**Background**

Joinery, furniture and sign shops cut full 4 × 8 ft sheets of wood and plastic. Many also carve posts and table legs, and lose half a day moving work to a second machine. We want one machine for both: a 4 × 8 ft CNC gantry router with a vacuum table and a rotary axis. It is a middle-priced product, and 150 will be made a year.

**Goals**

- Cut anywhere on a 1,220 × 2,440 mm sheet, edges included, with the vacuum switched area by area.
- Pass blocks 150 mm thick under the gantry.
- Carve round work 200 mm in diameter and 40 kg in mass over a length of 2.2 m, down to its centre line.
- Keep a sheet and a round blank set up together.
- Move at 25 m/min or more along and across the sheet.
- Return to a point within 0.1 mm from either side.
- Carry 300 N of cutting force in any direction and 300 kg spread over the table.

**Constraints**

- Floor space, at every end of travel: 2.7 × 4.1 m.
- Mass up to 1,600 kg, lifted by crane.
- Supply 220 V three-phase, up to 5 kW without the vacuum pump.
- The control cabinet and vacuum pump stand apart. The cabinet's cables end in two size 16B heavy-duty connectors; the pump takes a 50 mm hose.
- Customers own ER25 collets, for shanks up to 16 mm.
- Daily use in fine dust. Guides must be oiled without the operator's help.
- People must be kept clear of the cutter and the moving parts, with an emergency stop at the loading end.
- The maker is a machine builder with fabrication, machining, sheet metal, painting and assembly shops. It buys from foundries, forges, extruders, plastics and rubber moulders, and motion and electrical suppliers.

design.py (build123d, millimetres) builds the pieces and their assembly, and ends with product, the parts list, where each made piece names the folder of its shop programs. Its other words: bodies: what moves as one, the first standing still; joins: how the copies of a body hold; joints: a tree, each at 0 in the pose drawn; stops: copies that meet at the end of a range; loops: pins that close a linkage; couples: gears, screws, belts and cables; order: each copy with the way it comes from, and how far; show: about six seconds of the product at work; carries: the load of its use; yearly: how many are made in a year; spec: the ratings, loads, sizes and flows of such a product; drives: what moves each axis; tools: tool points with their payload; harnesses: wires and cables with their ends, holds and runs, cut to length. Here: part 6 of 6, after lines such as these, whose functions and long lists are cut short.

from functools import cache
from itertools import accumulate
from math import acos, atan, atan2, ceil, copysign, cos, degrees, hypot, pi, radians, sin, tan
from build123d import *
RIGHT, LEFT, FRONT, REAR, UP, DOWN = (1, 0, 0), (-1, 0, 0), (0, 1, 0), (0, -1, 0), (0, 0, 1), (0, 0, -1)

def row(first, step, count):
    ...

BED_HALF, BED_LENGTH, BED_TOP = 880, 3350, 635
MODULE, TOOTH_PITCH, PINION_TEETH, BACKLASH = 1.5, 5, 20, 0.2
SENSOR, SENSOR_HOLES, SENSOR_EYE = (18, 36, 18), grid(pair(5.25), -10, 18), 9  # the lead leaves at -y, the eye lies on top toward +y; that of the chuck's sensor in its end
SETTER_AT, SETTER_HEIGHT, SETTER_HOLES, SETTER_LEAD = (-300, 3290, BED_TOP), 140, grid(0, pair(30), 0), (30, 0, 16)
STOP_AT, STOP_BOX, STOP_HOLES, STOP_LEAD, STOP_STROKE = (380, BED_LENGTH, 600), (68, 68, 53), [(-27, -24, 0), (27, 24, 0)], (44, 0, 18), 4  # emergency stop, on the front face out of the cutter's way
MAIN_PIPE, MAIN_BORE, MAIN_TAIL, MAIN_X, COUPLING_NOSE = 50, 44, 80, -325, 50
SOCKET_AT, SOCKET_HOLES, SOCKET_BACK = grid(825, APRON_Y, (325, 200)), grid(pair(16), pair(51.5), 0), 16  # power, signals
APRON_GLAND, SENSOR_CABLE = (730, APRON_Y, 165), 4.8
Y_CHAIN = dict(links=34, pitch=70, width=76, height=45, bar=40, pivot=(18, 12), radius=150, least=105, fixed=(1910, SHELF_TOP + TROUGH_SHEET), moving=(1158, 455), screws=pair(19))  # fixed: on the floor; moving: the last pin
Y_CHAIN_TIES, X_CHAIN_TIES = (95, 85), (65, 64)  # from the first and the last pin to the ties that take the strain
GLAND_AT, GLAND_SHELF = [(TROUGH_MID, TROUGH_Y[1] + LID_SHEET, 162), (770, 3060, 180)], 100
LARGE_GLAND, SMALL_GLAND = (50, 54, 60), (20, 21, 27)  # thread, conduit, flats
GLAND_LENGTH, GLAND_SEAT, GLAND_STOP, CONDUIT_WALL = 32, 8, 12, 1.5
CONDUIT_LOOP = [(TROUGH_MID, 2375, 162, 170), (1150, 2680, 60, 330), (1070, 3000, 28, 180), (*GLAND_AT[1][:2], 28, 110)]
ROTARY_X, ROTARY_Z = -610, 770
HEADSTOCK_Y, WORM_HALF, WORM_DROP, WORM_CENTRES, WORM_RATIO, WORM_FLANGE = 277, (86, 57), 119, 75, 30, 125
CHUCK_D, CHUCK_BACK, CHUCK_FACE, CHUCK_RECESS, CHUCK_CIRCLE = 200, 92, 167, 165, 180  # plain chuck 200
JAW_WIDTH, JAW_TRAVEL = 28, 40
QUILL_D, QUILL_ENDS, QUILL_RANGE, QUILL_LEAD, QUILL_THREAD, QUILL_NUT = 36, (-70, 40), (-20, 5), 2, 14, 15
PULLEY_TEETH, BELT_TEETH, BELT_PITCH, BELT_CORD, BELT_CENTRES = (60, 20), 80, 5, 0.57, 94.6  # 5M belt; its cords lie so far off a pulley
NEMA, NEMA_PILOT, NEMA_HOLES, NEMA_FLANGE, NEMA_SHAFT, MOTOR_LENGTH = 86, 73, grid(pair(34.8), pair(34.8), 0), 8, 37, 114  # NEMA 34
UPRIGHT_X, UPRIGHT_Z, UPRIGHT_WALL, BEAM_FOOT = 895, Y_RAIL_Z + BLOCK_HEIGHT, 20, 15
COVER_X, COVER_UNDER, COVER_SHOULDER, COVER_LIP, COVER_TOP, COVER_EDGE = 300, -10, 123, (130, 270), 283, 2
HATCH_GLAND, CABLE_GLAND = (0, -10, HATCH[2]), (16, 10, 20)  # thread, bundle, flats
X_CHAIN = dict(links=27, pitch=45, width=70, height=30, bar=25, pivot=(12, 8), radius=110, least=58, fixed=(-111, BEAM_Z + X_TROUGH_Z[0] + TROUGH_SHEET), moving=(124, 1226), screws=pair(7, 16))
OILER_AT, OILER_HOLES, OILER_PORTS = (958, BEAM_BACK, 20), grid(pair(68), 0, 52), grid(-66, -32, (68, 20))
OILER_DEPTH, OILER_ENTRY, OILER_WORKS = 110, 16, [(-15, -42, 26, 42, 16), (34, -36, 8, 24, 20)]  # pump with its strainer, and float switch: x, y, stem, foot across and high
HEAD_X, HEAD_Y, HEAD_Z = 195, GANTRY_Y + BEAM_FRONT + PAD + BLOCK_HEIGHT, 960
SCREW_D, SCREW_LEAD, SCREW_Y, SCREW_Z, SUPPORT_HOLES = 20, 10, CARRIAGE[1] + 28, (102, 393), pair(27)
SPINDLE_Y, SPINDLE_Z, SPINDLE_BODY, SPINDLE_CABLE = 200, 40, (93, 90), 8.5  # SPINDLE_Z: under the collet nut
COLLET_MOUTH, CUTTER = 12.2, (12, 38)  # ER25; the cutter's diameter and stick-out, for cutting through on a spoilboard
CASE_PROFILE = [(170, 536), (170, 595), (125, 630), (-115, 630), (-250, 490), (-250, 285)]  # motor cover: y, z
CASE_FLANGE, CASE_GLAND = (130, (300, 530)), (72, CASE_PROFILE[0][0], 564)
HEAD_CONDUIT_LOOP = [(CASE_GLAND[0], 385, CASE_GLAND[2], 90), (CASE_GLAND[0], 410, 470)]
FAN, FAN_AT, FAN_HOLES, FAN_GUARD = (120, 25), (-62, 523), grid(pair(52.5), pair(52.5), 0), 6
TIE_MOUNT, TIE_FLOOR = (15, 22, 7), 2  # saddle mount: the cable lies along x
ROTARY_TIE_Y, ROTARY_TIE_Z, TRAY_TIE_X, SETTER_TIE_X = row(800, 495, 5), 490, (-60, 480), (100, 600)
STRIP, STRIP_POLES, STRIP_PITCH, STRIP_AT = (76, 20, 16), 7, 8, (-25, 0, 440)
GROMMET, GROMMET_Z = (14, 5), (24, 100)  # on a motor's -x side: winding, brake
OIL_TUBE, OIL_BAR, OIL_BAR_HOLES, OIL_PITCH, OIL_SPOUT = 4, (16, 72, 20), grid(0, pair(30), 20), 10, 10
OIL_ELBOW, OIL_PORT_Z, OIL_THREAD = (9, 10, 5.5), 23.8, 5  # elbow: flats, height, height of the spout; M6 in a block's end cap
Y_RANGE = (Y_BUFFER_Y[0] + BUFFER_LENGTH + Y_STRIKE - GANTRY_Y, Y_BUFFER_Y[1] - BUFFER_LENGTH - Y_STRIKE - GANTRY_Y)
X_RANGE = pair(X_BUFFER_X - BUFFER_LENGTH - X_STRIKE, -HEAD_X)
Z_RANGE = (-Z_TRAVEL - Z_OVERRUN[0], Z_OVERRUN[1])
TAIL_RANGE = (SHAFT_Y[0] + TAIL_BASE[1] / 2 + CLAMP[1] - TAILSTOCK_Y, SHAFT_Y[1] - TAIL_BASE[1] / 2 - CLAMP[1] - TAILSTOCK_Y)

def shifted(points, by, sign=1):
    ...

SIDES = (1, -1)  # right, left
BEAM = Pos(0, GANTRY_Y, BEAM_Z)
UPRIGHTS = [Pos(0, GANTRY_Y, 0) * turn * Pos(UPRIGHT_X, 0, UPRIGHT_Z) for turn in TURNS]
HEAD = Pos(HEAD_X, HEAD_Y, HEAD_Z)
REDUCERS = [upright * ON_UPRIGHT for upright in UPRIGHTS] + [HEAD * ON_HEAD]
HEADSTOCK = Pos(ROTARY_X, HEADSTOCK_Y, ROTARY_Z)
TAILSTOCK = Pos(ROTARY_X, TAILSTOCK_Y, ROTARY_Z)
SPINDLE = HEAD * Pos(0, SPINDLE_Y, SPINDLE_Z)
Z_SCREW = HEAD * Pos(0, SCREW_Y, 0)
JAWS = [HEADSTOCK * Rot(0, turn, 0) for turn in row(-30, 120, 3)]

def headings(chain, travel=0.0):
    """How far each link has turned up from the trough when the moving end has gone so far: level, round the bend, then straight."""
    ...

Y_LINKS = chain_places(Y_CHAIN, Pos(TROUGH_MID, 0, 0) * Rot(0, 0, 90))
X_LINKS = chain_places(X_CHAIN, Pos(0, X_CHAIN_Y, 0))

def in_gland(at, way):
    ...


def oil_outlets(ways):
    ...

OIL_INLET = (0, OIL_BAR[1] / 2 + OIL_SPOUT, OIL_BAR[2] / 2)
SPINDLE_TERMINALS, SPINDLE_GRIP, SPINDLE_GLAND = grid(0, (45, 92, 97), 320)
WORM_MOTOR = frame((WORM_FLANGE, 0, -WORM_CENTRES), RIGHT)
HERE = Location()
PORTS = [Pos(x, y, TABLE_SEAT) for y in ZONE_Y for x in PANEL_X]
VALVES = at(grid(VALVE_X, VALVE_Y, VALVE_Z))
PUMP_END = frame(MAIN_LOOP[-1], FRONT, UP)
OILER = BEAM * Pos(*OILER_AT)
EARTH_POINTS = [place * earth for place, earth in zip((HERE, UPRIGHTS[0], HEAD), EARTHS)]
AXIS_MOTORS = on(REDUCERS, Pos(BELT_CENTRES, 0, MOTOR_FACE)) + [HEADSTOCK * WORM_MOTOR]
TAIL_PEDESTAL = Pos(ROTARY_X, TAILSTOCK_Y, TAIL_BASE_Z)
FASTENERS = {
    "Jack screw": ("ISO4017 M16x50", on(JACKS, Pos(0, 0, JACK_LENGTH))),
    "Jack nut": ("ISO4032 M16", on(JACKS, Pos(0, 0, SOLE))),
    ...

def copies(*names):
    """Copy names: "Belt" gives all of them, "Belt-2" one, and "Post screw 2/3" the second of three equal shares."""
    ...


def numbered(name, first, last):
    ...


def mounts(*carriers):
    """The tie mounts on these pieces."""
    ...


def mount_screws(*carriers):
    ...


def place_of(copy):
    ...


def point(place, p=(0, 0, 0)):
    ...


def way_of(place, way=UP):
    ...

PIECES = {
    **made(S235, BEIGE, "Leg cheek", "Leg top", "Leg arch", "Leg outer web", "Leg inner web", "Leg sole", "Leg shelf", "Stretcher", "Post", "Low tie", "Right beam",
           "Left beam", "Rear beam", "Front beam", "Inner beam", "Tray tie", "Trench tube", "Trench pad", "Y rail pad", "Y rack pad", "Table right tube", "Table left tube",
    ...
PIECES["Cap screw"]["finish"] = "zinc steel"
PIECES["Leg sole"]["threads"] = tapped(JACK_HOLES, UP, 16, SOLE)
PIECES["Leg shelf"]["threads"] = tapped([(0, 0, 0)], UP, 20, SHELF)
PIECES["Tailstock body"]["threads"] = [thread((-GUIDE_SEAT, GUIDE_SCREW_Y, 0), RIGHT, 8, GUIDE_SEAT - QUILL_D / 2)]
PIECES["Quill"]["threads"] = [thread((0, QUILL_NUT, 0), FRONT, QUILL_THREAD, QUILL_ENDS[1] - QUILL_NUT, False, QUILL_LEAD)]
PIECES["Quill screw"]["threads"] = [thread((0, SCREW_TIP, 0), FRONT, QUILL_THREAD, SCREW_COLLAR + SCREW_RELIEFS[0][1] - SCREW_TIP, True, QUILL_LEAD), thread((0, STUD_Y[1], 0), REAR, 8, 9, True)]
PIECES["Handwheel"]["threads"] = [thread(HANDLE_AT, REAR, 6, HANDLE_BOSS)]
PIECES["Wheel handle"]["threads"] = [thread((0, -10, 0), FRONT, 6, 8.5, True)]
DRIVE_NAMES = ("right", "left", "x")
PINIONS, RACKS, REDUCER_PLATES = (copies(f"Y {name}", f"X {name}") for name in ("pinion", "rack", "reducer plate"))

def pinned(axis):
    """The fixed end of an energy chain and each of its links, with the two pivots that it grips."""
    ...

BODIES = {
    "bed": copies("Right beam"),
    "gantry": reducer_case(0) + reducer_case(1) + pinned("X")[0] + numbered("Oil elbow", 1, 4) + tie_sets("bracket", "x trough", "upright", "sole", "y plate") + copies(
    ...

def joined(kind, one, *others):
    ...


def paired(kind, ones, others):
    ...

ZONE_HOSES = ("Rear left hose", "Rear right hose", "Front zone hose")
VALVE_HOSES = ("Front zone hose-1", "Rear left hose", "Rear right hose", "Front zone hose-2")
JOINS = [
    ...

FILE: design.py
    *joined("weld", "Inlet roof", "Inlet right cheek", "Inlet left cheek"),
    *paired("weld", ["Drive cover"] * 3, ["Cover right cheek", "Cover left cheek", "Pulley box"]),
    *joined("weld", "Motor cover roof", "Motor cover right", "Motor cover left"),
    *joined("weld", "Hood top", "Hood right", "Hood left", "Hood front"), *joined("weld", "Hood front", "Hood right", "Hood left"),
    *joined("weld", "Head web", "Head base plate", "Head top plate"), *joined("weld", "Tail web", "Tail base plate", "Tail top plate"),
    *joined("glue", "Rating plate", "Rear beam"),
    *paired("glue", ["Side window", "Front window"], ["Hood right", "Hood left", "Hood front"]),
    *paired("rests", ["Port plug"], ["Port"]),
    *paired("glue", ["Port"], ["Table panel"]), *paired("glue", ["Port"], ["Elbow"]), *paired("glue", ["Header pipe"], ["Elbow"]),
    *paired("glue", ["Header pipe"], [tee for tee in copies("Tee") for _ in SIDES]),
    *paired("glue", ["Hose tail"], ["Tee", "Valve body", "Valve body"]), *joined("glue", "Manifold", "Hose tail 3/3", "Main tail"),
    *paired("clamp", ["Hose tail 1/3", "Hose tail 2/3"], ZONE_HOSES + VALVE_HOSES), *paired("clamp", ["Hose clip"], ZONE_HOSES + VALVE_HOSES),
    *joined("clamp", "Main hose", "Main tail", "Pump coupling", "Main clip"), *joined("clamp", "Floor conduit", "Conduit gland"), *joined("clamp", "Head conduit", "Head gland"),
    *paired("press", ["Dowel"], [upright for upright in copies("Upright") for _ in SIDES]),
    *paired("press", ["Bearing outer"], [housing for housing in copies("Bearing housing") for _ in SIDES]),
    *paired("press", ["Bearing inner"], [shaft for shaft in copies("Pinion shaft") for _ in SIDES]),
    *joined("press", "Ball screw", "Z stop ring"), *joined("clamp", "Coupling", "Ball screw", "Z motor shaft"),  # the slits and screws of its hubs are left out
    *joined("press", "Oil nipple", "Tailstock body"),
    *joined("clamp", "Cutter", "Collet"),  # nut and cone draw the slits shut, not a screw across them
    *joined("press", "Live centre", "Quill"),  # a self-holding Morse taper
]


# ---- axes
def hinge(name, parent, body, place, way=UP, **more):
    return {"name": name, "type": "hinge", "on": parent, "moves": body, "at": point(place), "axis": way_of(place, way), **more}


def slide(name, parent, body, place, way, travel, **more):
    return {"name": name, "type": "slide", "on": parent, "moves": body, "at": point(place), "axis": way_of(place, way), "range": list(travel), **more}


def bends(chain, travel=0.0):
    """The angle at each hinge of an energy chain."""
    turns = headings(chain, travel)
    return [degrees(b - a) for a, b in zip([0, *turns], turns)]


def chain_hinges(name, chain, parent):
    links, most = copies(name), degrees(chain["pitch"] / chain["least"])
    bodies, slack = [copy.lower() for copy in links], [0] * (len(links) - 1) + [1]
    return [hinge(body, before, body, place_of(copy), FRONT, limp=True, range=[-bend - back, most - bend + 0.01])
            for copy, body, before, bend, back in zip(links, bodies, [parent] + bodies, bends(chain), slack)]

CHAINS = [("Y chain link", Y_CHAIN, "y axis", "bed", "gantry", Y_LINKS[-1]), ("X chain link", X_CHAIN, "x axis", "gantry", "head", X_LINKS[-1])]
CARRIERS, DRIVE_AXES, DRIVE_SIGNS = ("gantry", "gantry", "head"), ("y axis", "y axis", "x axis"), (1, -1, 1)
JOINTS = [
    slide("y axis", "bed", "gantry", BEAM, FRONT, Y_RANGE),
    slide("x axis", "gantry", "head", HEAD, RIGHT, X_RANGE),
    slide("z axis", "head", "slide", SPINDLE, UP, Z_RANGE),
    hinge("spindle", "slide", "spindle", SPINDLE, DOWN),
    hinge("a axis", "bed", "chuck", HEADSTOCK, FRONT),
    hinge("z screw", "head", "z screw", Z_SCREW),
    hinge("worm", "bed", "worm", HEADSTOCK * WORM_MOTOR),
    *[hinge(f"{name} pinion", CARRIERS[k], f"{name} pinion", REDUCERS[k]) for k, name in enumerate(DRIVE_NAMES)],
    *[hinge(f"{name} rotor", CARRIERS[k], f"{name} rotor", AXIS_MOTORS[k]) for k, name in enumerate(DRIVE_NAMES)],
    *[slide(f"jaw {k}", "chuck", f"jaw {k}", jaw * Pos(50, CHUCK_FACE - 12, 0), RIGHT, (0, JAW_TRAVEL), holds_by=[f"Chuck jaw-{k}", "Chuck body-1"]) for k, jaw in enumerate(JAWS, 1)],
    slide("tailstock", "bed", "tailstock", TAIL_PEDESTAL, FRONT, TAIL_RANGE, holds_by=["Shaft clamp-1", "Trench shaft-2"]),
    hinge("handwheel", "tailstock", "handwheel", TAILSTOCK, FRONT, range=[360 * v / QUILL_LEAD for v in QUILL_RANGE]),
    slide("quill", "tailstock", "quill", TAILSTOCK, FRONT, QUILL_RANGE),
    *[hinge(f"valve {k}", "bed", f"valve {k}", valve, FRONT, range=[0, 90], holds_by=[f"Valve lever-{k}", f"Valve body-{k}"]) for k, valve in enumerate(VALVES, 1)],
    slide("emergency stop", "bed", "stop button", place_of("Stop button-1"), DOWN, (0, STOP_STROKE), holds_by=["Stop button-1", "Stop box-1"]),
    *[joint for name, chain, _, parent, _, _ in CHAINS for joint in chain_hinges(name, chain, parent)],
]
LOOPS = [{"between": [mover, copies(name)[-1].lower()], "at": point(pin), "axis": way_of(pin, FRONT)} for name, _, _, _, mover, pin in CHAINS]
STOPS = [
    *[{"joint": "y axis", "at": v, "between": ["Y reducer plate-1", buffer]} for v, buffer in zip(Y_RANGE, ("Buffer-1", "Buffer-2"))],
    *[{"joint": "x axis", "at": v, "between": ["X reducer plate-1", buffer]} for v, buffer in zip(X_RANGE, ("Buffer-6", "Buffer-5"))],
    *[{"joint": "z axis", "at": v, "between": ["Ball nut-1", stop]} for v, stop in zip(Z_RANGE[::-1], copies("Z stop ring"))],
    *[{"joint": "tailstock", "at": v, "between": [clamp, stop]} for v, clamp, stop in zip(TAIL_RANGE, ("Shaft clamp-2", "Shaft clamp-1"), copies("Shaft stop"))],
    *[{"joint": "quill", "at": v, "between": meeting} for v, meeting in zip(QUILL_RANGE, (["Quill-1", "Guide screw-1"], ["Live centre-1", "Quill screw-1"]))],
]
PINION_TURN, BELT_RATIO = 360 / (PINION_TEETH * TOOTH_PITCH), PULLEY_TEETH[0] / PULLEY_TEETH[1]
COUPLES = [
    *[{"follows": f"{name} pinion", "drive": DRIVE_AXES[k], "ratio": DRIVE_SIGNS[k] * PINION_TURN, "between": [PINIONS[k], RACKS[k]], "unit": True} for k, name in enumerate(DRIVE_NAMES)],
    *[{"follows": f"{name} rotor", "drive": f"{name} pinion", "ratio": BELT_RATIO, "between": [f"Motor pulley-{k}", f"Large pulley-{k}"], "belt": f"Belt-{k}"} for k, name in enumerate(DRIVE_NAMES, 1)],
    {"follows": "z screw", "drive": "z axis", "ratio": -360 / SCREW_LEAD, "between": ["Ball screw-1", "Ball nut-1"], "unit": True},
    {"follows": "worm", "drive": "a axis", "ratio": WORM_RATIO, "between": ["Worm box input-1", "Worm box output-1"], "unit": True},
    {"follows": "quill", "drive": "handwheel", "ratio": QUILL_LEAD / 360, "left": True, "between": ["Quill-1", "Quill screw-1"]},
]
CUTTING_FORCE = 300
# A stepper gives about 4 N m at cutting feeds and 8.5 N m at rest; the Z motor 2.5 and 4.5. At the top speed about a third of the rated force is left.
DRIVES = [
    {"joint": "y axis", "by": ["Motor case-1", "Motor shaft-1"], "rated": 1400, "peak": 2900, "speed": 500, "brake": False},  # the forces are those of this motor and Motor case-2 together
    {"joint": "x axis", "by": ["Motor case-3", "Motor shaft-3"], "rated": 700, "peak": 1450, "speed": 500, "brake": False},
    {"joint": "z axis", "by": ["Z motor case-1", "Z motor shaft-1"], "rated": 1400, "peak": 2500, "speed": 170, "brake": True},
    {"joint": "a axis", "by": ["Motor case-4", "Motor shaft-4"], "rated": 70, "peak": 150, "speed": 115, "brake": False},
    {"joint": "spindle", "by": ["Spindle case-1", "Spindle shaft-1"], "rated": 1.6, "peak": 2.4, "speed": 108000, "brake": False},
]


# ---- order of assembly
def put(way, travel, *names):
    """One step for each name; a group's name starts with @."""
    return [{"put": copies(name), "from": list(way), "travel": travel} for name in names]


def together(way, travel, *names):
    return [{"put": copies(*names), "from": list(way), "travel": travel}]


def first(*names):
    return [{"put": copies(*names)}]


def singly(way, travel, *names):
    return put(way, travel, *copies(*names))


def laid(how, *names):
    return [{"put": [copy], "in_place": how} for copy in copies(*names)]


def along_axis(travel, *names):
    """Each copy comes along its own z axis; those of one name that come the same way share a step."""
    steps = []
    for name in names:
        ways = {}
        for copy in copies(name):
            ways.setdefault(tuple(way_of(place_of(copy))), []).append(copy)
        steps += [{"put": group, "from": list(way), "travel": travel} for way, group in ways.items()]
    return steps


def screw(*names):
    """Screws, nuts and washers, with a travel of the screw's length and a little more."""
    length = lambda name: int(FASTENERS[copies(name)[0].rpartition("-")[0]][0].partition("x")[2] or 12)
    return [step for name in names for step in along_axis(length(name) + 3, name)]


def tucked(aside, travel, *names):
    """Where there is no room along a screw's axis, it comes in from the side first."""
    return [{"put": step["put"], "path": [[travel * v for v in step["from"]], list(aside)]} for step in along_axis(travel, *names)]


def group(name, *steps):
    return [{"group": name, "steps": [step for part in steps for step in part]}]


def leg_steps(k):
    share = lambda name: f"{name} {k}/2"
    return group(f"leg {k}", first(f"Leg cheek-{2 * k - 1}"), put(FRONT, 220, *map(share, ("Leg sole", "Leg inner web", "Leg arch", "Leg outer web", "Leg top", "Leg shelf"))),
                 put(FRONT, 30, f"Leg cheek-{2 * k}"))


def panel_steps(k):
    return group(f"panel {k}", first(f"Table panel-{k}"), put(DOWN, 20, f"Port-{k}")) + put(UP, 170, f"@panel {k}")


def header_steps(k):
    return group(f"header {k}", first(f"Tee-{k}"), put(LEFT, 40, f"Header pipe-{2 * k - 1}", f"Elbow-{2 * k - 1}"), put(RIGHT, 40, f"Header pipe-{2 * k}", f"Elbow-{2 * k}"),
                 put(FRONT, 40, f"Hose tail-{k}"))


def reducer_steps(k):
    place, n = REDUCERS[k], k + 1
    out, back, side = (way_of(place, way) for way in (UP, DOWN, RIGHT))
    low, high = 2 * k + 1, 2 * k + 2
    return (group(f"motor {n}", first(f"Motor case-{n}", f"Motor shaft-{n}"), put(back, 45, f"Motor plate-{n}"), screw(f"Motor screw {n}/5"), put(back, 35, f"Motor pulley-{n}"),
                  screw(f"Pulley set screw-{n}"))
            + group(f"reducer {n}", first(REDUCER_PLATES[k]), put(out, 30, f"Bearing housing-{n}"), screw(f"Housing screw {n}/3"),
                    together(back, 20, f"Bearing outer-{low}", f"Bearing inner-{low}"), put(out, 40, f"Bearing spacer-{n}"), together(out, 20, f"Bearing outer-{high}", f"Bearing inner-{high}"),
                    put(back, 80, f"Pinion shaft-{n}"), put(side, 10, f"Shaft key {n}/3"), put(back, 25, PINIONS[k], f"End washer-{low}"), put(out, 30, f"Large pulley-{n}", f"End washer-{high}"),
                    along_axis(10, f"Lock washer {n}/3"), screw(f"End screw {n}/3"), put(out, 20, f"Motor post {n}/3"), put(out, 60, f"@motor {n}"), laid("wound", f"Belt-{n}"), screw(f"Post washer {n}/3", f"Post screw {n}/3"),
                    along_axis(20, f"Sensor-{n}"), screw(f"Sensor screw {n}/5")))


def ties(*carriers):
    return along_axis(15, *mounts(*carriers)) + screw(*mount_screws(*carriers))


def upright_steps(k):
    name = f"upright {k + 1}"
    return group(name, first(f"Upright-{k + 1}"), along_axis(15, mounts("sole")[k]), screw(mount_screws("sole")[k])) + put(UP, 60, f"@{name}")


def block_steps(k, way, travel, *pairs):
    return [step for numbers in pairs for step in together(way, travel, *[f"Ball block-{4 * k + n}" for n in numbers])]


BED_ORDER = [
    *leg_steps(1), *leg_steps(2), *first("@leg 1"), *put(FRONT, 100, "Stretcher"), *put(FRONT, 100, "@leg 2"), *put(UP, 200, "Low tie"), *put(UP, 100, "Post"),
    *put(RIGHT, 50, "Trough arm", "Trough rest"), *put(FRONT, 100, "Apron"), *put(UP, 250, "Gland shelf"),
    *put(UP, 250, "Right beam", "Left beam", "Inner beam"), *singly(UP, 250, "Trench tube"), *put(REAR, 150, "Rear beam"), *put(FRONT, 150, "Front beam"),
    *put(UP, 150, "Tray tie", "Trench pad", "Y rail pad"), *along_axis(30, "Y rack pad"),
    *put(UP, 120, "Table right tube", "Table left tube", "Table end tube"), *singly(UP, 120, "Table cross tube"), *put(UP, 120, "Table spine"),
    *[step for k, s in enumerate(SIDES * 2, 1) for step in tucked((s * 70, 0, 0), 1, f"Jack nut {k}/4") + tucked((s * 70, 0, 0), 31, f"Jack screw {k}/4")],
    *along_axis(15, *mounts("apron", "right beam")), {"put": mount_screws("apron", "right beam"), "path": [[-200, 0, 0], [0, -130, 0], [0, 0, -500]]},
    *ties("tray tie", "rear beam", "front beam"), *screw("Earth screw-1", "Earth nut"), *put(UP, 35, "Lifting eye"), *put(REAR, 10, "Rating plate"),
    *put(UP, 40, "Y rail"), *screw("Y rail screw"), *along_axis(30, "Y rack"), *screw("Y rack screw"), *put(UP, 150, "Trench shaft"), *screw("Shaft screw"),
]
TABLE_ORDER = [
    *group("valves", first("Manifold"), put(UP, 40, "Hose tail 3/3"), put(LEFT, 40, "Main tail"),
           *[together(UP, 40, f"Valve body-{k}", f"Valve lever-{k}") for k in (1, 2, 3, 4)], put(UP, 40, "Hose tail 2/3")),
    {"put": ["@valves"], "path": [[0, -60, 0], [0, 0, -400]]}, *screw("Manifold screw"),
    *put(UP, 40, "T track"), *screw("Track screw"), *[step for k in range(1, len(PORTS) + 1) for step in panel_steps(k)], *screw("Panel screw"), *put(UP, 20, "Port plug"),
    *[step for k in (1, 2, 3, 4) for step in header_steps(k) + [{"put": [f"@header {k}"], "path": [[0, 0, -60], [0, -350 * (k > 2) - 50, 0], [0, 0, -450]]}]],
    *tucked((0, 0, -100), 35, "Hose clip 1/2", "Main clip-1"), *tucked((0, -100, 0), 35, "Hose clip 2/2"), *laid("threaded", *ZONE_HOSES, "Main hose"),
    *put(FRONT, 60, "Main clip-2", "Pump coupling"),
    *put(UP, 60, "Tray", "Left guard"), *screw("Tray screw"), *put(UP, 60, "Tool setter"), *screw("Setter screw"),
    *together(FRONT, 60, "Stop box", "Stop button"), *along_axis(STOP_BOX[2] + 10, "Stop box screw"),
]
ROTARY_ORDER = [
    *group("chuck", first("Chuck arbor"), put(FRONT, 20, "Back plate"), screw("Back plate screw"), together(FRONT, 30, "Chuck body", "Chuck jaw"), screw("Chuck screw", "Home nut", "Home screw"), put(RIGHT, 15, "Arbor key")),
    *group("head pedestal", first("Head base plate"), put(UP, 20, "Head web", "Head top plate")),
    *put(UP, 200, "@head pedestal"), *tucked((0, 130, 0), 28, "Pedestal bolt"), *together(UP, 50, "Worm box case", "Worm box output", "Worm box input"),
    *[step for k, s in enumerate(SIDES * 2, 1) for step in tucked((0, -s * 50, 0), 27, f"Worm box bolt-{k}")],
    *together(RIGHT, 50, "Motor case-4", "Motor shaft-4"), *along_axis(MOTOR_LENGTH + 15, "Motor screw 4/5"), {"put": ["@chuck"], "path": [[0, 130, 0], [0, 0, 250]]},
    *put(REAR, 20, "Arbor washer"), *screw("Arbor screw"), *along_axis(20, "Chuck sensor"), *screw("Sensor screw 5/5"), *put(UP, 100, "@tailstock"), *screw("Tailstock screw"),
]
TAILSTOCK_ORDER = [
    *group("tail pedestal", first("Tail base plate"), put(UP, 20, "Tail web", "Tail top plate"), put(DOWN, 20, "Open bush"),
           put(UP, 10, "Spring washer"), screw("Bush screw"), put(FRONT, 20, "Shaft clamp-1"), put(REAR, 20, "Shaft clamp-2"), screw("Clamp fixing screw", "Clamp screw")),
    *group("tailstock", first("Tailstock body"), put(UP, 15, "Oil nipple"), put(REAR, 110, "Quill"), screw("Guide screw", "Guide nut", "Quill lock screw"), put(FRONT, 60, "Quill screw", "Tailstock cap"),
           screw("Cap screw"), put(FRONT, 40, "Handwheel", "Wheel handle"), screw("Wheel nut"), put(REAR, 80, "Live centre")),
    {"put": ["@tail pedestal"], "path": [[0, -300, 0], [0, 0, 300]]}, *put(UP, 150, "Shaft stop"), *screw("Stop screw"),
]
GANTRY_ORDER = [
    *block_steps(0, REAR, 1500, (2, 3), (1, 4)), *along_axis(8, *numbered("Oil elbow", 1, 4)), *upright_steps(0), *upright_steps(1), *screw("Y block screw"), *put(UP, 30, "Dowel"),
    *along_axis(30, "Right oil bar", "Left oil bar"), *screw("Oil bar screw 1/2", "Earth screw-2"), *ties("upright"), *put(RIGHT, 10, "Right guard"), *screw("Guard screw", "Right guard screw"),
    *group("beam", first("Gantry beam"), put(RIGHT, 20, "Beam cap-1"), put(LEFT, 20, "Beam cap-2"), put(DOWN, 20, "Beam foot"), along_axis(20, "X rail pad", "X rack pad", "X rail"),
           screw("X rail screw"), put(UP, 30, "X rack"), screw("X rack screw")),
    *put(UP, 60, "@beam"), *[step for k, s in enumerate((-1, 1, 1, -1), 1) for step in tucked((s * 80, 0, 0), 33, f"Beam bolt {k}/4")],
    *reducer_steps(0), *reducer_steps(1), *[{"put": [f"@reducer {k}"], "path": [[0, 0, -8], [s * 150, 0, 0]]} for k, s in enumerate(SIDES, 1)],
    *screw(*[f"Plate washer {k}/5" for k in (1, 2, 3, 4)], "Plate bolt"), *put(RIGHT, 40, "Mesh nut-1"), *put(LEFT, 40, "Mesh nut-2"), *screw("Mesh screw"), *ties("y plate"),
]
HEAD_ORDER = [
    *block_steps(1, RIGHT, 1000, (1, 2), (3, 4)), *along_axis(8, *numbered("Oil elbow", 5, 8)), *put(FRONT, 50, "Carriage"), *screw("X block screw"), *put(FRONT, 50, "Rail riser", "Z rail"), *screw("Z rail screw"),
    *along_axis(80, "Sensor-4", "Sensor screw 4/5"), *block_steps(2, UP, 250, (1, 3), (2, 4)), *along_axis(8, *numbered("Oil elbow", 9, 12)),
    *along_axis(30, "Head oil bar-1", "Terminal strip"), *screw("Oil bar screw 3/4", "Strip screw", "Earth screw-3"),
    *group("z screw", first("Ball screw", "Ball nut"), put(DOWN, 300, "Nut housing"), screw("Ball nut screw"), put(UP, 100, "Z stop ring-1", "Fixed support", "Screw locknut", "Coupling"),
           put(DOWN, 60, "Z stop ring-2", "Tail support"), along_axis(20, "Oil elbow-13", "Sensor dog-4"), screw("Dog screw 4/4")),
    *put(FRONT, 120, "@z screw"), *screw("Support screw"), *put(FRONT, 50, "Z slide"), *screw("Z block screw", "Nut housing screw"), *put(DOWN, 20, "Z end plate"), *screw("End plate screw"),
    *put(UP, 30, "Z motor plate"), *screw("Z plate screw"), *together(UP, 50, "Z motor case", "Z motor shaft"), *screw("Motor screw 5/5"),
    *along_axis(30, "Head oil bar-2"), *screw("Oil bar screw 4/4"), *ties("carriage", "z plate", "slide"),
    *group("spindle", first("Spindle case", "Spindle nose", "Spindle shaft"), put(REAR, 20, "Spindle plate"), screw("Spindle screw"), together(DOWN, 50, "Collet", "Collet nut"), put(DOWN, 50, "Cutter")),
    *put(FRONT, 50, "@spindle"), *screw("Spindle plate screw"),
    *reducer_steps(2), *put(REAR, 100, "@reducer 3"), *put(RIGHT, 250, "Reducer angle"), *screw("Plate washer 5/5", "Angle screw"), *ties("x plate"),
]
SERVICE_ORDER = [
    *along_axis(30, "Buffer bracket"), *screw("Bracket screw"), *along_axis(20, "Buffer", *numbered("Sensor dog", 1, 3)), *screw("Dog screw 1/2", "Dog screw 3/4"),
    *group("trough", first("Trough"), put(FRONT, 10, "Trough end"), along_axis(20, "Conduit gland-1", "Gland nut-1")),
    *put(UP, 50, "@trough"), *screw("Trough screw"), *put(DOWN, 100, "Y chain bracket"), *screw("Chain bracket screw"), *put(REAR, 30, "X trough"), *screw("X trough screw"),
    *together(UP, 60, *pinned("Y")[0]), *together(UP, 60, *pinned("X")[0]), *screw("Chain screw 1/3", "Chain screw 3/3"),
    *[{"put": link, "in_place": "opened"} for axis in "YX" for link in pinned(axis)[1:]], *laid("opened", "Y chain head", "X chain head"), *put(REAR, 60, "X chain spacer"),
    *along_axis(50, "Chain screw 2/3", "Chain head screw"), *ties("trough", "bracket", "x trough", "spacer"),
    *along_axis(20, "Conduit gland-2"), *tucked((-100, 0, 0), 20, "Gland nut-2"), *laid("threaded", "Floor conduit"),
    *along_axis(30, "Socket"), *screw("Socket screw"), *along_axis(20, "Cable gland-2", "Cable gland nut-2"),
    *group("hatch", first("Right hatch"), along_axis(20, "Cable gland-1", "Cable gland nut-1")), *put(REAR, 30, "@hatch"), *screw("Hatch screw 2/2"),
    *together(REAR, 30, "Oiler head", "Oiler tank", "Oiler cap", "Oiler keypad"), *screw("Oiler screw"),
]
COVER_ORDER = [
    *group("lid", first("Trough lid"), put(UP, 30, "Trough stay"), screw("Stay screw-2", "Stay nut")), *put(UP, 100, "@lid"), *screw("Lid screw", "Stay screw-1"),
    *group("inlet", first("Inlet roof"), put(RIGHT, 20, "Inlet right cheek"), put(LEFT, 20, "Inlet left cheek")),
    *put(REAR, 30, "@inlet", "Left hatch"), *screw("Inlet screw", "Hatch screw 1/2"),
    *[step for k, s in enumerate(SIDES, 1) for step in group(f"drive cover {k}", first(f"Drive cover-{k}"), put((0, s, 0), 20, f"Cover right cheek-{k}"),
                                                          put((0, -s, 0), 20, f"Cover left cheek-{k}"), put(DOWN, 20, f"Pulley box-{k}")) + put((s, 0, 0), 250, f"@drive cover {k}")],
    *screw("Cover screw"),
    *group("motor cover", first("Motor cover roof"), put(RIGHT, 20, "Motor cover right"), put(LEFT, 20, "Motor cover left"), along_axis(20, "Fan", "Fan guard"), screw("Fan screw"),
           along_axis(20, "Head gland", "Head gland nut")),
    *put(UP, 360, "@motor cover"), *screw("Motor cover screw"),
    *group("hood", first("Hood top"), put(DOWN, 20, "Hood right", "Hood left", "Hood front"), along_axis(20, "Side window", "Front window")),
    *put(FRONT, 250, "@hood"), *screw("Hood screw", "Hood nut"), *laid("threaded", "Head conduit"),
]


SHOW_STEP = 20


def program(*moves):
    """Each move is (seconds, targets)."""
    now, steps, drawn = dict.fromkeys((name for _, targets in moves for name in targets), 0), [], [bends(chain) for _, chain, *_ in CHAINS]
    for seconds, targets in moves:
        count = max(1, *(ceil(abs(targets.get(axis, now[axis]) - now[axis]) / SHOW_STEP) for _, _, axis, *_ in CHAINS))
        for k in range(1, count + 1):
            move = {name: round(now[name] + (v - now[name]) * k / count, 3) for name, v in targets.items()}
            for (name, chain, axis, *_), rest in zip(CHAINS, drawn):
                if axis in move:
                    move |= {copy.lower(): round(a - b, 4) for copy, a, b in zip(copies(name), bends(chain, move[axis]), rest)}
            steps.append({"move": move, "seconds": round(seconds / count, 4), "steady": count > 1})
        now |= targets
    return steps


SHOW = program((1.1, {"y axis": 500, "x axis": 400, "tailstock": 700, "spindle": 1440}),
               (0.5, {"z axis": -195, "spindle": 2160}),
               (1.3, {"y axis": 100, "x axis": -200, "spindle": 5040}),
               (0.3, {"z axis": 0, "spindle": 5760}),
               (1.3, {"y axis": -600, "x axis": ROTARY_X - HEAD_X, "handwheel": -900, "spindle": 7200}),
               (0.3, {"z axis": -130, "spindle": 7920}),
               (1.2, {"y axis": -940, "a axis": 540, "spindle": 10800}))


# ---- wiring and oil lines
def led(place, *points):
    return [point(place, p) for p in points]


def end(copy, by, at, out, **more):
    """An end on a copy; at and out are in the piece's own coordinates."""
    place = place_of(copy)
    return {"on": copy, "by": by, "at": point(place, at), "out": way_of(place, out), **more}


def tie(carrier, bundle, aside=0, k=0):
    """A cable tie round a bundle of this diameter, on the carrier's k-th mount."""
    mount = mounts(carrier)[k]
    return {"tie": mount, **breakout(place_of(mount), (0, aside, TIE_MOUNT[2] + bundle / 2), RIGHT)}


def breakout(place, at, along):
    return {"at": point(place, at), "along": way_of(place, along)}


def gripped(gland):
    return {"by": gland, **breakout(place_of(gland), (0, 0, 14), UP)}


def socket_end(number, *rows):
    """These rows of the screw terminals behind a socket, four in each."""
    copy = f"Socket-{number}"
    pins = [(x, 8 * k - 36, -SOCKET_BACK) for k in rows for x in row(-10.5, 7, 4)]
    return end(copy, "screw", (0, (pins[0][1] + pins[-1][1]) / 2, -SOCKET_BACK), DOWN, pins={str(k): point(place_of(copy), p) for k, p in enumerate(pins, 1)})


def strip_end(side, pole=1, poles=STRIP_POLES):
    """Ferrules in these poles of the terminal strip, above (1) or below (-1)."""
    x = (pole - 1 + (poles - STRIP_POLES) / 2) * STRIP_PITCH
    return end("Terminal strip-1", "ferrule", (x, side * STRIP[1] / 2, STRIP[2] / 2), (0, side, 0), row=list(RIGHT), pitch=STRIP_PITCH)


def motor_end(copy, by, z=GROMMET_Z[0], **more):
    return end(copy, by, (-NEMA / 2 - GROMMET[1], 0, z), LEFT, **more)


def sensor_lead(number):
    return end(copies("Sensor", "Chuck sensor")[number - 1], "lead", (0, -SENSOR[1] / 2, SENSOR[2] / 2), REAR)


def earth_lug(number):
    return end(f"Earth screw-{number}", "ring M6", (0, 0, 0), RIGHT, row=way_of(EARTH_POINTS[number - 1]))


def oil_inlet(bar):
    return end(bar, "fitting", OIL_INLET, FRONT)


def oil_outlet(bar, way):
    return end(bar, "fitting", oil_outlets({"Right oil bar-1": 4, "Left oil bar-1": 2}.get(bar, 5))[way - 1], UP)


def oil_elbow(number, **when):
    return end(f"Oil elbow-{number}", "fitting", (OIL_SPOUT, 0, OIL_ELBOW[2]), RIGHT, **when)


def cable(kind, start, finish, pins, amps, nets, colours, **more):
    """The cores go from these pins at the start to the pins of the far end in turn."""
    return {"kind": kind, "from": start, "to": finish, "cores": [[net, str(pin), str(k), colour, amps * (net != "PE")] for k, (pin, net, colour) in enumerate(zip(pins, nets, colours), 1)], **more}


def motor_cable(axis, pin):
    nets = [f"{axis.upper()} {phase}" for phase in ("A+", "A-", "B+", "B-")]
    return cable("4x0.75 screened chain cable", "power", f"{axis} motor", row(pin, 1, 4), 4.2, nets, ("black", "green", "red", "blue"))


def sensor_cable(name, pin):
    return cable("3x0.25 screened chain cable", "signals", name, row(pin, 1, 3), 0.02, ("+24V", "0V", name.upper()), ("brown", "blue", "black"))


def oil_tube(start, finish):
    return {"kind": "nylon oil hose 4 mm", "d": OIL_TUBE, "from": start, "to": finish}


def oil_line(name, after, start, finish, *via, holds=None):
    return {"name": name, "after": after, "ends": {"bar": start, "point": finish}, "holds": holds or {}, "runs": [["bar", *via, "point"]], "cables": [oil_tube("bar", "point")]}


def in_conduit(corners, aside=(0, 0, 0)):
    """The ends and the middle of each bend of a conduit."""
    points = [Vector(p[:3]) for p in corners]
    found = [points[0]]
    for before, corner, after, (*_, radius) in zip(points, points[1:], points[2:], corners[1:]):
        a, b = (before - corner).normalized(), (after - corner).normalized()
        half = radians(a.get_angle(b)) / 2
        found += [corner + a * radius / tan(half), corner + (a + b).normalized() * radius * (1 / sin(half) - 1), corner + b * radius / tan(half)]
    return shifted(found + points[-1:], aside)


def tied(*via):
    return {"via": list(via), "cover": "ties"}


def in_chain(start, chain, ends, finish):
    return {"via": [start, chain["links"] * chain["pitch"] + sum(ends), finish], "chain": True}


# Supplies, all from the cabinet that stands apart, where each has its breaker or fuse, through the two sockets on the apron:
#   Socket-1, one row: inverter, 220 V three-phase, 12.5 A -> spindle; a screened 4 x 1.5 of its own by floor conduit, Y chain, beam, X chain and head conduit
#   Socket-1, second row: protective earth -> gantry and carriage by 2.5 mm2
#   Socket-1, five rows: five stepper drivers, 70 V, 4.2 A -> right Y, left Y, X, Z and A motors; screened 4 x 0.75 each, that of A under the bed
#   Socket-1, last row: 220 V, 0.1 A -> oil pump, 3 x 0.75 by the Y chain; protective earth -> bed by 2.5 mm2
#   Socket-2, pins 1 to 12 and the seventh row: 24 V, 0.1 A -> right Y, left Y, X and A home sensors and the tool setter, each to an input; screened 3 x 0.25
#   Socket-2, pins 13 to 19: 24 V, 1 A -> terminal strip in the head, by a screened 7 x 0.25 -> Z home sensor, Z brake (a relay output) and two fans
#   Socket-2, last row: 24 V, 0.1 A -> both break contacts of the emergency stop, 4 x 0.25, in series with the one on the cabinet
#   Either stop drops the contactor that feeds inverter and drivers, and the Z brake falls in. The fence's locked gate and the emergency stop outside it are still to be wired in.
# Oil: pump -> right bar -> left bar and carriage bar -> slide bar; from the bars a tube to each ball block and to the ball nut.
ON_RIGHT, ON_LEFT = UPRIGHTS
ROTARY_CONDUIT = 22
BEAM_TIES = {f"bed {k + 1}": tie("right beam", ROTARY_CONDUIT, k=k) for k in range(len(ROTARY_TIE_Y))}
ROTARY_TIES = BEAM_TIES | {f"tray {k + 1}": tie("tray tie", ROTARY_CONDUIT, k=k) for k in range(len(TRAY_TIE_X))}
FLOOR_CORNERS = [in_gland(GLAND_AT[1], DOWN), *CONDUIT_LOOP[::-1], in_gland(GLAND_AT[0], FRONT)]
HEAD_WAY = in_conduit([in_gland(CASE_GLAND, FRONT), *HEAD_CONDUIT_LOOP], (SMALL_GLAND[1] / 2 - CONDUIT_WALL - SPINDLE_CABLE / 2, 0, 0))
HEAD_OUT = (Vector(HEAD_WAY[-1]) - Vector(HEAD_WAY[-2])).normalized()
MACHINE_HARNESS = {
    "name": "Machine", "after": "Oiler screw-2",
    "ends": {
        "power": socket_end(1, *range(2, 9)), "signals": socket_end(2, *range(1, 6)), "strip": strip_end(1), "pump": end("Oiler head-1", "screw", Vector(OILER_PORTS[0]) + Vector(RIGHT) * OILER_ENTRY, LEFT, pitch=2.5),
        # the cables of the gantry's motors are drawn in first, and then soldered to the motors' short wires
        **{f"{axis} motor": motor_end(copy, "solder", pitch=2.2) for axis, copy in (("right", "Motor case-1"), ("left", "Motor case-2"), ("x", "Motor case-3"), ("z", "Z motor case-1"))},
        "a motor": motor_end("Motor case-4", "lead"), **{f"{axis} home": sensor_lead(k) for axis, k in (("right", 1), ("left", 2), ("x", 3), ("a", 5))},
        **{f"{name} earth": earth_lug(k) for k, name in enumerate(("bed", "gantry", "head"), 1)},
        "oil": end("Oiler head-1", "fitting", OILER_PORTS[1], LEFT), "right oil": oil_inlet("Right oil bar-1"), "left oil": oil_inlet("Left oil bar-1"), "head oil": oil_inlet("Head oil bar-1"),
        "to left": oil_outlet("Right oil bar-1", 4), "to head": oil_outlet("Right oil bar-1", 3),
    },
    "holds": {
        "apron": tie("apron", 25, -5), **ROTARY_TIES, "trench": tie("rear beam", ROTARY_CONDUIT),
        "y foot": tie("trough", 23, -5), "y head": tie("bracket", 23, 5), "right plate": tie("y plate", 22, 5), "left plate": tie("y plate", SENSOR_CABLE, k=1),
        "right": tie("upright", 21, 5), "right tubes": tie("upright", 8.4, k=1), "left": tie("upright", 11.7, k=2),
        "beam end": breakout(BEAM, (860, 5, -45), LEFT), "beam middle": breakout(BEAM, (200, 20, -60), LEFT),
        "hatch": gripped("Cable gland-1"), "oiler": breakout(OILER, (-122, -45, 18), UP),
        "x foot": tie("x trough", 17, -3), "x head": tie("spacer", 17, -3), "head": tie("x plate", 16, 4),
    },
    "runs": [
        tied("power", 118, "apron"), tied("signals", 150, "apron"), ["power", 140, "bed earth"],
        # rotary axis
        {"via": ["apron", 475, *led(HERE, (790, 3030, 350), (738, 2930, 455)), *[word for name in list(BEAM_TIES)[:-1] for word in (name, 500)], "bed 5", 550, *led(HERE, (715, 620, 500), (660, 490, 510)),
                 "tray 1", 544, *led(HERE, (sum(TRAY_TIE_X) / 2, 490, 555)), "tray 2", 900, *led(HERE, (-200, 420, 520), (-240, 270, 430), (-320, 190, 345), (-440, 160, 315), (-560, 140, 335)), "trench"], "cover": "conduit 16"},
        ["trench", 355, *led(HERE, (-590, 140, 570), (-520, 145, 665), (-468, 180, 695)), "a motor"],
        ["trench", 575, *led(HERE, (-640, 160, 560), (-712, 230, 660), (-708, 255, 830), (-660, 262, 868)), "a home"],
        # floor conduit and Y chain
        {"via": ["apron", *led(HERE, (858, 3092, 295), (805, 3060, 282), (764, 3060, 228), *in_conduit(FLOOR_CORNERS, (-6, 0, 0)), (1012, 2100, 140)), "y foot"], "in": "Floor conduit-1"},
        in_chain("y foot", Y_CHAIN, Y_CHAIN_TIES, "y head"),
        ["y head", 350, *led(ON_RIGHT, (75, 25, -215), (25, 88, -190)), "right home"], ["right plate", 190, *led(ON_RIGHT, (78, 108, -30), (115, 92, 4)), "right motor"],
        tied("y head", 255, *led(ON_RIGHT, (115, 10, -192), (85, 62, -152), (58, 90, -122)), "right plate", 136, "right"),
        ["right", 110, *led(ON_RIGHT, (34, 106, 85), (27, 136, 98)), "gantry earth"],
        # beam
        tied("right", 440, *led(ON_RIGHT, (62, 78, 112), (72, 35, 168), (62, 8, 235), (58, 6, 290), (40, 6, 345)), "beam end"),
        ["beam end", 165, *led(BEAM, (815, -10, -30), (848, -50, -15)), "hatch", 75, "oiler", 98, "pump"], ["oiler", 61, "oil"],
        ["beam end", 380, *led(ON_RIGHT, (40, -13, 350), (56, -14, 290), (62, -20, 215), (62, -56, 158)), "right tubes", 88, "right oil"],
        ["right tubes", 162, *led(ON_RIGHT, (62, -115, 25), (78, -150, 22)), "to head"], ["right tubes", 134, *led(ON_RIGHT, (55, -105, 25), (72, -125, 16)), "to left"],
        tied("beam end", 680, *led(BEAM, (600, 10, -100), (420, 15, -100)), "beam middle"),
        ["beam middle", 1500, *led(BEAM, (0, 20, -102), (-200, 15, -105), (-450, 10, -105), (-700, 5, -102), (-880, 0, -62)), *led(ON_LEFT, (58, 0, 300), (64, -10, 225), (62, -56, 158)), "left", 88, "left oil"],
        ["left", 205, *led(ON_LEFT, (48, -100, 25), (90, -118, 2), (120, -88, 5)), "left motor"],
        ["left", 182, "left plate", 185, *led(ON_LEFT, (62, -104, -135), (48, -90, -166), (16, -88, -172)), "left home"],
        # X chain and head
        tied("beam middle", 400, *led(BEAM, (110, 10, -25), (45, -35, 2), (30, -80, -5), (28, -110, -38), (10, -113, -80)), "x foot"), in_chain("x foot", X_CHAIN, X_CHAIN_TIES, "x head"),
        ["x head", 139, *led(HEAD, (45, -231, 272), (80, -199, 281)), "x home"],
        ["x head", 180, *led(HEAD, (15, -231, 273), (38, -207, 298), (60, -186, 319), (78, -160, 323)), "head"],
        ["head", 240, *led(HEAD, (75, -72, 370), (42, -68, 410), (3, -95, 400)), "x motor"], ["head", 325, *led(HEAD, (74, -66, 375), (48, -70, 460), (8, -62, 520)), "z motor"],
        ["head", 310, *led(HEAD, (70, -70, 380), (30, -55, 470), (-15, -30, 495)), "strip"], ["head", 195, "head earth"],
        ["head", 160, *led(HEAD, (80, -70, 342), (68, -22, 378)), "head oil"],
    ],
    "wires": [["PE", "power.28", "bed earth.1", "2.5 mm2 green-yellow"], ["PE", "power.4", "gantry earth.1", "2.5 mm2 green-yellow flex"], ["PE", "gantry earth.1", "head earth.1", "2.5 mm2 green-yellow flex"]],
    "cables": [
        *[motor_cable(axis, pin) for axis, pin in zip(("right", "left", "x", "z", "a"), row(5, 4, 5))],
        cable("3x0.75 chain cable", "power", "pump", row(25, 1, 3), 0.1, ("L", "N", "PE"), ("brown", "blue", "green-yellow")),
        *[sensor_cable(name, pin) for name, pin in zip(("right home", "left home", "x home", "a home"), row(1, 3, 4))],
        cable("7x0.25 screened chain cable", "signals", "strip", row(13, 1, 7), 0.6, ("+24V", "0V", "Z HOME", "BRAKE", "0V", "+24V", "0V"), ("brown", "blue", "black", "white", "grey", "pink", "green")),
        oil_tube("oil", "right oil"), oil_tube("to left", "left oil"), oil_tube("to head", "head oil"),
    ],
}
SPINDLE_HARNESS = {
    "name": "Spindle", "after": "Oiler screw-2",
    "ends": {"power": socket_end(1, 1), "spindle": end("Spindle case-1", "screw", SPINDLE_TERMINALS, FRONT, pitch=3)},
    "holds": {
        **{name: tie(carrier, SPINDLE_CABLE, aside) for name, carrier, aside in (
            ("apron", "apron", 11), ("y foot", "trough", 11), ("y head", "bracket", -11), ("right plate", "y plate", -11), ("right", "upright", -11),
            ("x foot", "x trough", 14), ("x head", "spacer", -17), ("head", "x plate", -9), ("z plate", "z plate", 0))},
        "conduit": {"tie": "Head conduit-1", **breakout(HEAD, Vector(HEAD_WAY[-1]) - HEAD_OUT * 6, HEAD_OUT)},
        "gland": {"by": "Spindle case-1", **breakout(SPINDLE, SPINDLE_GRIP, REAR)},
    },
    "runs": [
        ["power", 126, "apron"],
        {"via": ["apron", *led(HERE, (867, 3085, 311), (822, 3060, 298), (782, 3060, 240), *in_conduit(FLOOR_CORNERS, (12, 0, 0)), (1028, 2100, 133)), "y foot"], "in": "Floor conduit-1"},
        in_chain("y foot", Y_CHAIN, Y_CHAIN_TIES, "y head"),
        ["y head", 275, *led(ON_RIGHT, (132, 15, -185), (100, 78, -155), (55, 110, -128)), "right plate", 136, "right",
         1560, *led(ON_RIGHT, (46, 80, 125), (74, 22, 190), (74, 6, 250), (72, 8, 295), (40, 25, 355)),
         *led(BEAM, (750, 35, -85), (400, 40, -105), (130, 30, -35), (40, -25, -15), (12, -80, -5), (14, -122, -38), (0, -127, -85)), "x foot"],
        in_chain("x foot", X_CHAIN, X_CHAIN_TIES, "x head"),
        ["x head", 195, *led(HEAD, (25, -235, 275), (48, -207, 300), (72, -186, 319), (90, -160, 320)), "head", 325, *led(HEAD, (86, -60, 370), (66, -45, 455), (60, -15, 512)), "z plate"],
        {"via": ["z plate", *led(HEAD, (62, 82, 516), (74, 135, 564), *HEAD_WAY[:-2]), "conduit"], "in": "Head conduit-1"},
        ["conduit", 475, *led(HEAD, (75, 440, 320), (30, 455, 270), (0, 400, 345)), "gland", 45, "spindle"],
    ],
    "cables": [cable("4x1.5 screened chain cable", "power", "spindle", row(1, 1, 4), 12.5, ("U", "V", "W", "PE"), ("black", "brown", "grey", "green-yellow"))],
}
FRONT_HARNESS = {
    "name": "Stop and tool setter", "after": "Oiler screw-2",
    "ends": {"signals": socket_end(2, 7, 8), "setter": end("Tool setter-1", "lead", SETTER_LEAD, RIGHT), "stop": end("Stop box-1", "M12 4", STOP_LEAD, RIGHT, fitted_in_place=True)},
    "holds": {"gland": gripped("Cable gland-2"), **{f"front {k + 1}": tie("front beam", bundle, k=k) for k, bundle in enumerate((CABLE_GLAND[1], CABLE_GLAND[1], SENSOR_CABLE))}},
    "runs": [["signals", 165, "gland"],
             tied("gland", 520, *led(HERE, (770, 3335, 150), (850, 3345, 200), (820, 3360, 350)), "front 1", 335, *led(HERE, (790, 3362, 620), (720, 3338, 655)), "front 2"),
             ["front 2", 165, *led(HERE, (535, 3354, 638)), "stop"], ["front 2", 503, "front 3", 378, "setter"]],
    "cables": [sensor_cable("setter", 1),
               cable("4x0.25 screened cable", "signals", "stop", row(5, 1, 4), 0.1, ("STOP 11", "STOP 12", "STOP 21", "STOP 22"), ("brown", "white", "blue", "black"), d=5)],
}


def head_lead(name, after, pole, unit, cores, amps, *runs):
    """A unit's own lead, to the poles from this one on under the terminal strip."""
    kind, ends = f"{len(cores)}x0.25 cable", {"strip": strip_end(-1, pole, len(cores)), **unit}
    return {"name": name, "after": after, "ends": ends, "runs": list(runs), "cables": [cable(kind, "strip", far, row(1, 1, 3), amps, cores, ("brown", "blue", "black")) for far in unit]}


FAN_LEADS = {f"fan {k}": end(f"Fan-{k}", "lead", (0, s * FAN[0] / 2, FAN[1] / 2), (0, s, 0)) for k, s in enumerate(SIDES, 1)}  # downward
HEAD_LEADS = [
    head_lead("Z home", "Strip screw-2", 1, {"sensor": sensor_lead(4)}, ("+24V", "0V", "Z HOME"), 0.02, ["strip", 220, *led(HEAD, (-25, -18, 405), (28, -25, 430), (43, 8, 440), (43, 30, 410)), "sensor"]),
    head_lead("Z brake", "Oiler screw-2", 4, {"brake": motor_end("Z motor case-1", "lead", GROMMET_Z[1])}, ("BRAKE", "0V"), 0.6, ["strip", 275, *led(HEAD, (-20, -25, 408), (-18, -50, 450), (-12, -45, 570)), "brake"]),
    head_lead("Fans", "Oiler screw-2", 6, FAN_LEADS, ("+24V", "0V"), 0.17, ["strip", 160, *led(HEAD, (20, -30, 405), (75, -60, 425)), "fan 1"], ["strip", 255, *led(HEAD, (-30, -40, 405), (-78, -60, 425)), "fan 2"]),
]
Y_OIL_LINES = [line for k, (name, bar) in enumerate((("Right", "Right oil bar-1"), ("Left", "Left oil bar-1"))) for line in (
    oil_line(f"{name} oil 1", "Oil bar screw-4", oil_outlet(bar, 1), oil_elbow(2 * k + 1, after="Oil elbow-4"), 200, *led(UPRIGHTS[k], (82, -145, 8), (72, -105, 0), (25, -96, -6))),
    oil_line(f"{name} oil 2", "Oil bar screw-4", oil_outlet(bar, 2), oil_elbow(2 * k + 2, after="Oil elbow-4"), 228,
             *led(UPRIGHTS[k], (76, -135, 8), (62, -92, -2), (20, -82, -6), (2, -55, -8)), "sole", 116, *led(UPRIGHTS[k], (0, 70, -7)), holds={"sole": tie("sole", OIL_TUBE, k=k)}))]
X_OIL_LINES = [line for s, upper, lower, outlets, mount, more in ((-1, 6, 5, (2, 1), 1, 0), (1, 8, 7, (4, 5), 0, 15)) for line in (
    oil_line(f"X oil {upper - 4}", "Angle screw-4", oil_outlet("Head oil bar-1", outlets[0]), oil_elbow(upper), 220 + more, *led(HEAD, (s * 45, -54, 378), (s * 88, -30, 355), (s * 92, -18, 300), (s * 99, -9, 268))),
    oil_line(f"X oil {lower - 4}", "Angle screw-4", oil_outlet("Head oil bar-1", outlets[1]), oil_elbow(lower), 325 + more,
             *led(HEAD, (s * 50, -48, 384), (s * 88, -18, 362), (s * 92, -8, 300), (s * 103, 4, 258), (s * 106, 9, 220)), "edge", 105, holds={"edge": tie("carriage", OIL_TUBE, k=mount)}))]
SLIDE_READY = mount_screws("slide")[-1]
Z_OIL_LINES = [
    oil_line("Z oil feed", "Spindle plate screw-4", oil_outlet("Head oil bar-1", 3), oil_inlet("Head oil bar-2"), 255, *led(HEAD, (-25, -62, 420), (-58, -40, 490)), "top",
             520, *led(HEAD, (-72, 240, 480), (-82, 240, 370), (-86, 135, 290)), holds={"top": tie("z plate", OIL_TUBE, k=1)}),
    oil_line("Z oil 1", SLIDE_READY, oil_outlet("Head oil bar-2", 5), oil_elbow(9), 158, *led(HEAD, (-88, 162, 232), (-90, 150, 280), (-91, 112, 299))),
    oil_line("Z oil 2", SLIDE_READY, oil_outlet("Head oil bar-2", 4), oil_elbow(10), 200, *led(HEAD, (-90, 172, 228), (-92, 160, 295), (-91, 112, 320))),
    oil_line("Nut oil", SLIDE_READY, oil_outlet("Head oil bar-2", 3), oil_elbow(13, after="Support screw-6"), 300, *led(HEAD, (-76, 176, 225), (-58, 168, 320), (-40, 125, 366), (-38, 92, 367))),
    {"name": "Z oil 3 and 4", "after": SLIDE_READY,
     "ends": {"bar 3": oil_outlet("Head oil bar-2", 2), "bar 4": oil_outlet("Head oil bar-2", 1), "block 3": oil_elbow(11), "block 4": oil_elbow(12)}, "holds": {"slide": tie("slide", 6.8)},
     "runs": [["bar 3", 275, *led(HEAD, (-80, 182, 215), (-72, 168, 316), (-55, 128, 335)), "slide", 146, *led(HEAD, (62, 128, 332), (88, 126, 312), (93, 106, 300)), "block 3"],
              ["bar 4", 305, *led(HEAD, (-82, 190, 210), (-76, 172, 320), (-58, 128, 338)), "slide"], ["slide", 136, *led(HEAD, (62, 128, 338), (88, 125, 328), (93, 106, 321)), "block 4"]],
     "cables": [oil_tube("bar 3", "block 3"), oil_tube("bar 4", "block 4")]},
]
HARNESSES = [MACHINE_HARNESS, SPINDLE_HARNESS, FRONT_HARNESS, *HEAD_LEADS, *Y_OIL_LINES, *X_OIL_LINES, *Z_OIL_LINES]

product = {
    "name": "4 x 8 CNC router with rotary axis",
    "yearly": 150,
    "pieces": PIECES,
    "bodies": BODIES,
    "joins": JOINS,
    "joints": JOINTS,
    "loops": LOOPS,
    "stops": STOPS,
    "couples": COUPLES,
    "drives": DRIVES,
    "harnesses": HARNESSES,
    "tools": [{"on": "Spindle shaft-1", "at": point(SPINDLE, (0, 0, -CUTTER[1])), "payload_kg": 0.5},
              {"on": "Chuck body-1", "at": point(HEADSTOCK, (0, CHUCK_FACE, 0)), "payload_kg": 40}],
    "carries": [{"on": copies("Table panel"), "newtons": 3000}],
    "order": BED_ORDER + TABLE_ORDER + TAILSTOCK_ORDER + ROTARY_ORDER + GANTRY_ORDER + HEAD_ORDER + SERVICE_ORDER + COVER_ORDER,
    "show": SHOW,
    "spec": {
        "size": [2 * (UPRIGHT_X + COVER_X), BED_LENGTH, HEAD_Z + CASE_PROFILE[2][1]],  # without the loop of the hose and the emergency stop
        "grams": 1400000,
        "volts": 220,
        "watts": 4500,  # an estimate for spindle and axes; the vacuum pump has a supply of its own
        "work": [{"drive": "handwheel", "by": "hand", "out": "quill", "travel": QUILL_RANGE[1] - QUILL_RANGE[0], "newtons": 1000},
                 *[{"drive": drive["joint"], "by": "motor", "out": drive["joint"], "travel": travel, "newtons": CUTTING_FORCE, "rated": drive["rated"]}
                   for drive, travel in zip(DRIVES, (Y_RANGE[1] - Y_RANGE[0], X_RANGE[1] - X_RANGE[0], Z_RANGE[1] - Z_RANGE[0]))]],
        "loads": [{"on": "Cutter-1", "newtons": CUTTING_FORCE, "way": list(RIGHT)}],
        # Bar below the atmosphere; a zone draws once the plug is lifted out of its port
        "flows": [{"of": "vacuum", "bar": 0.85, "in": point(PORTS[port]), "out": point(PUMP_END, (0, 0, COUPLING_NOSE - 10)),
                   "open": {f"valve {k}": 0}, "shut": {f"valve {k}": 90}, "bore": 30} for k, port in enumerate((4, 0, 2, 6), 1)],
        "mates": [["Spindle shaft-1", "ER25 chuck"], ["Quill-1", "MT2 socket"], ["T track-1", "T-slot 10"], ["Motor plate-1", "NEMA 34 mount"], ["Z motor plate-1", "NEMA 34 mount"],
                  ["Y rail pad-1", "rail bed 20"], ["Nut housing-1", "nut housing 20"], ["Carriage-1", "BK 15 base"], ["Carriage-1", "square block 20 table"],
                  ["Bearing housing-1", "housing seat 6202"], ["Pinion shaft-1", "shaft seat 6202"], ["Chuck body-1", "plain chuck 200"]],
    },
}
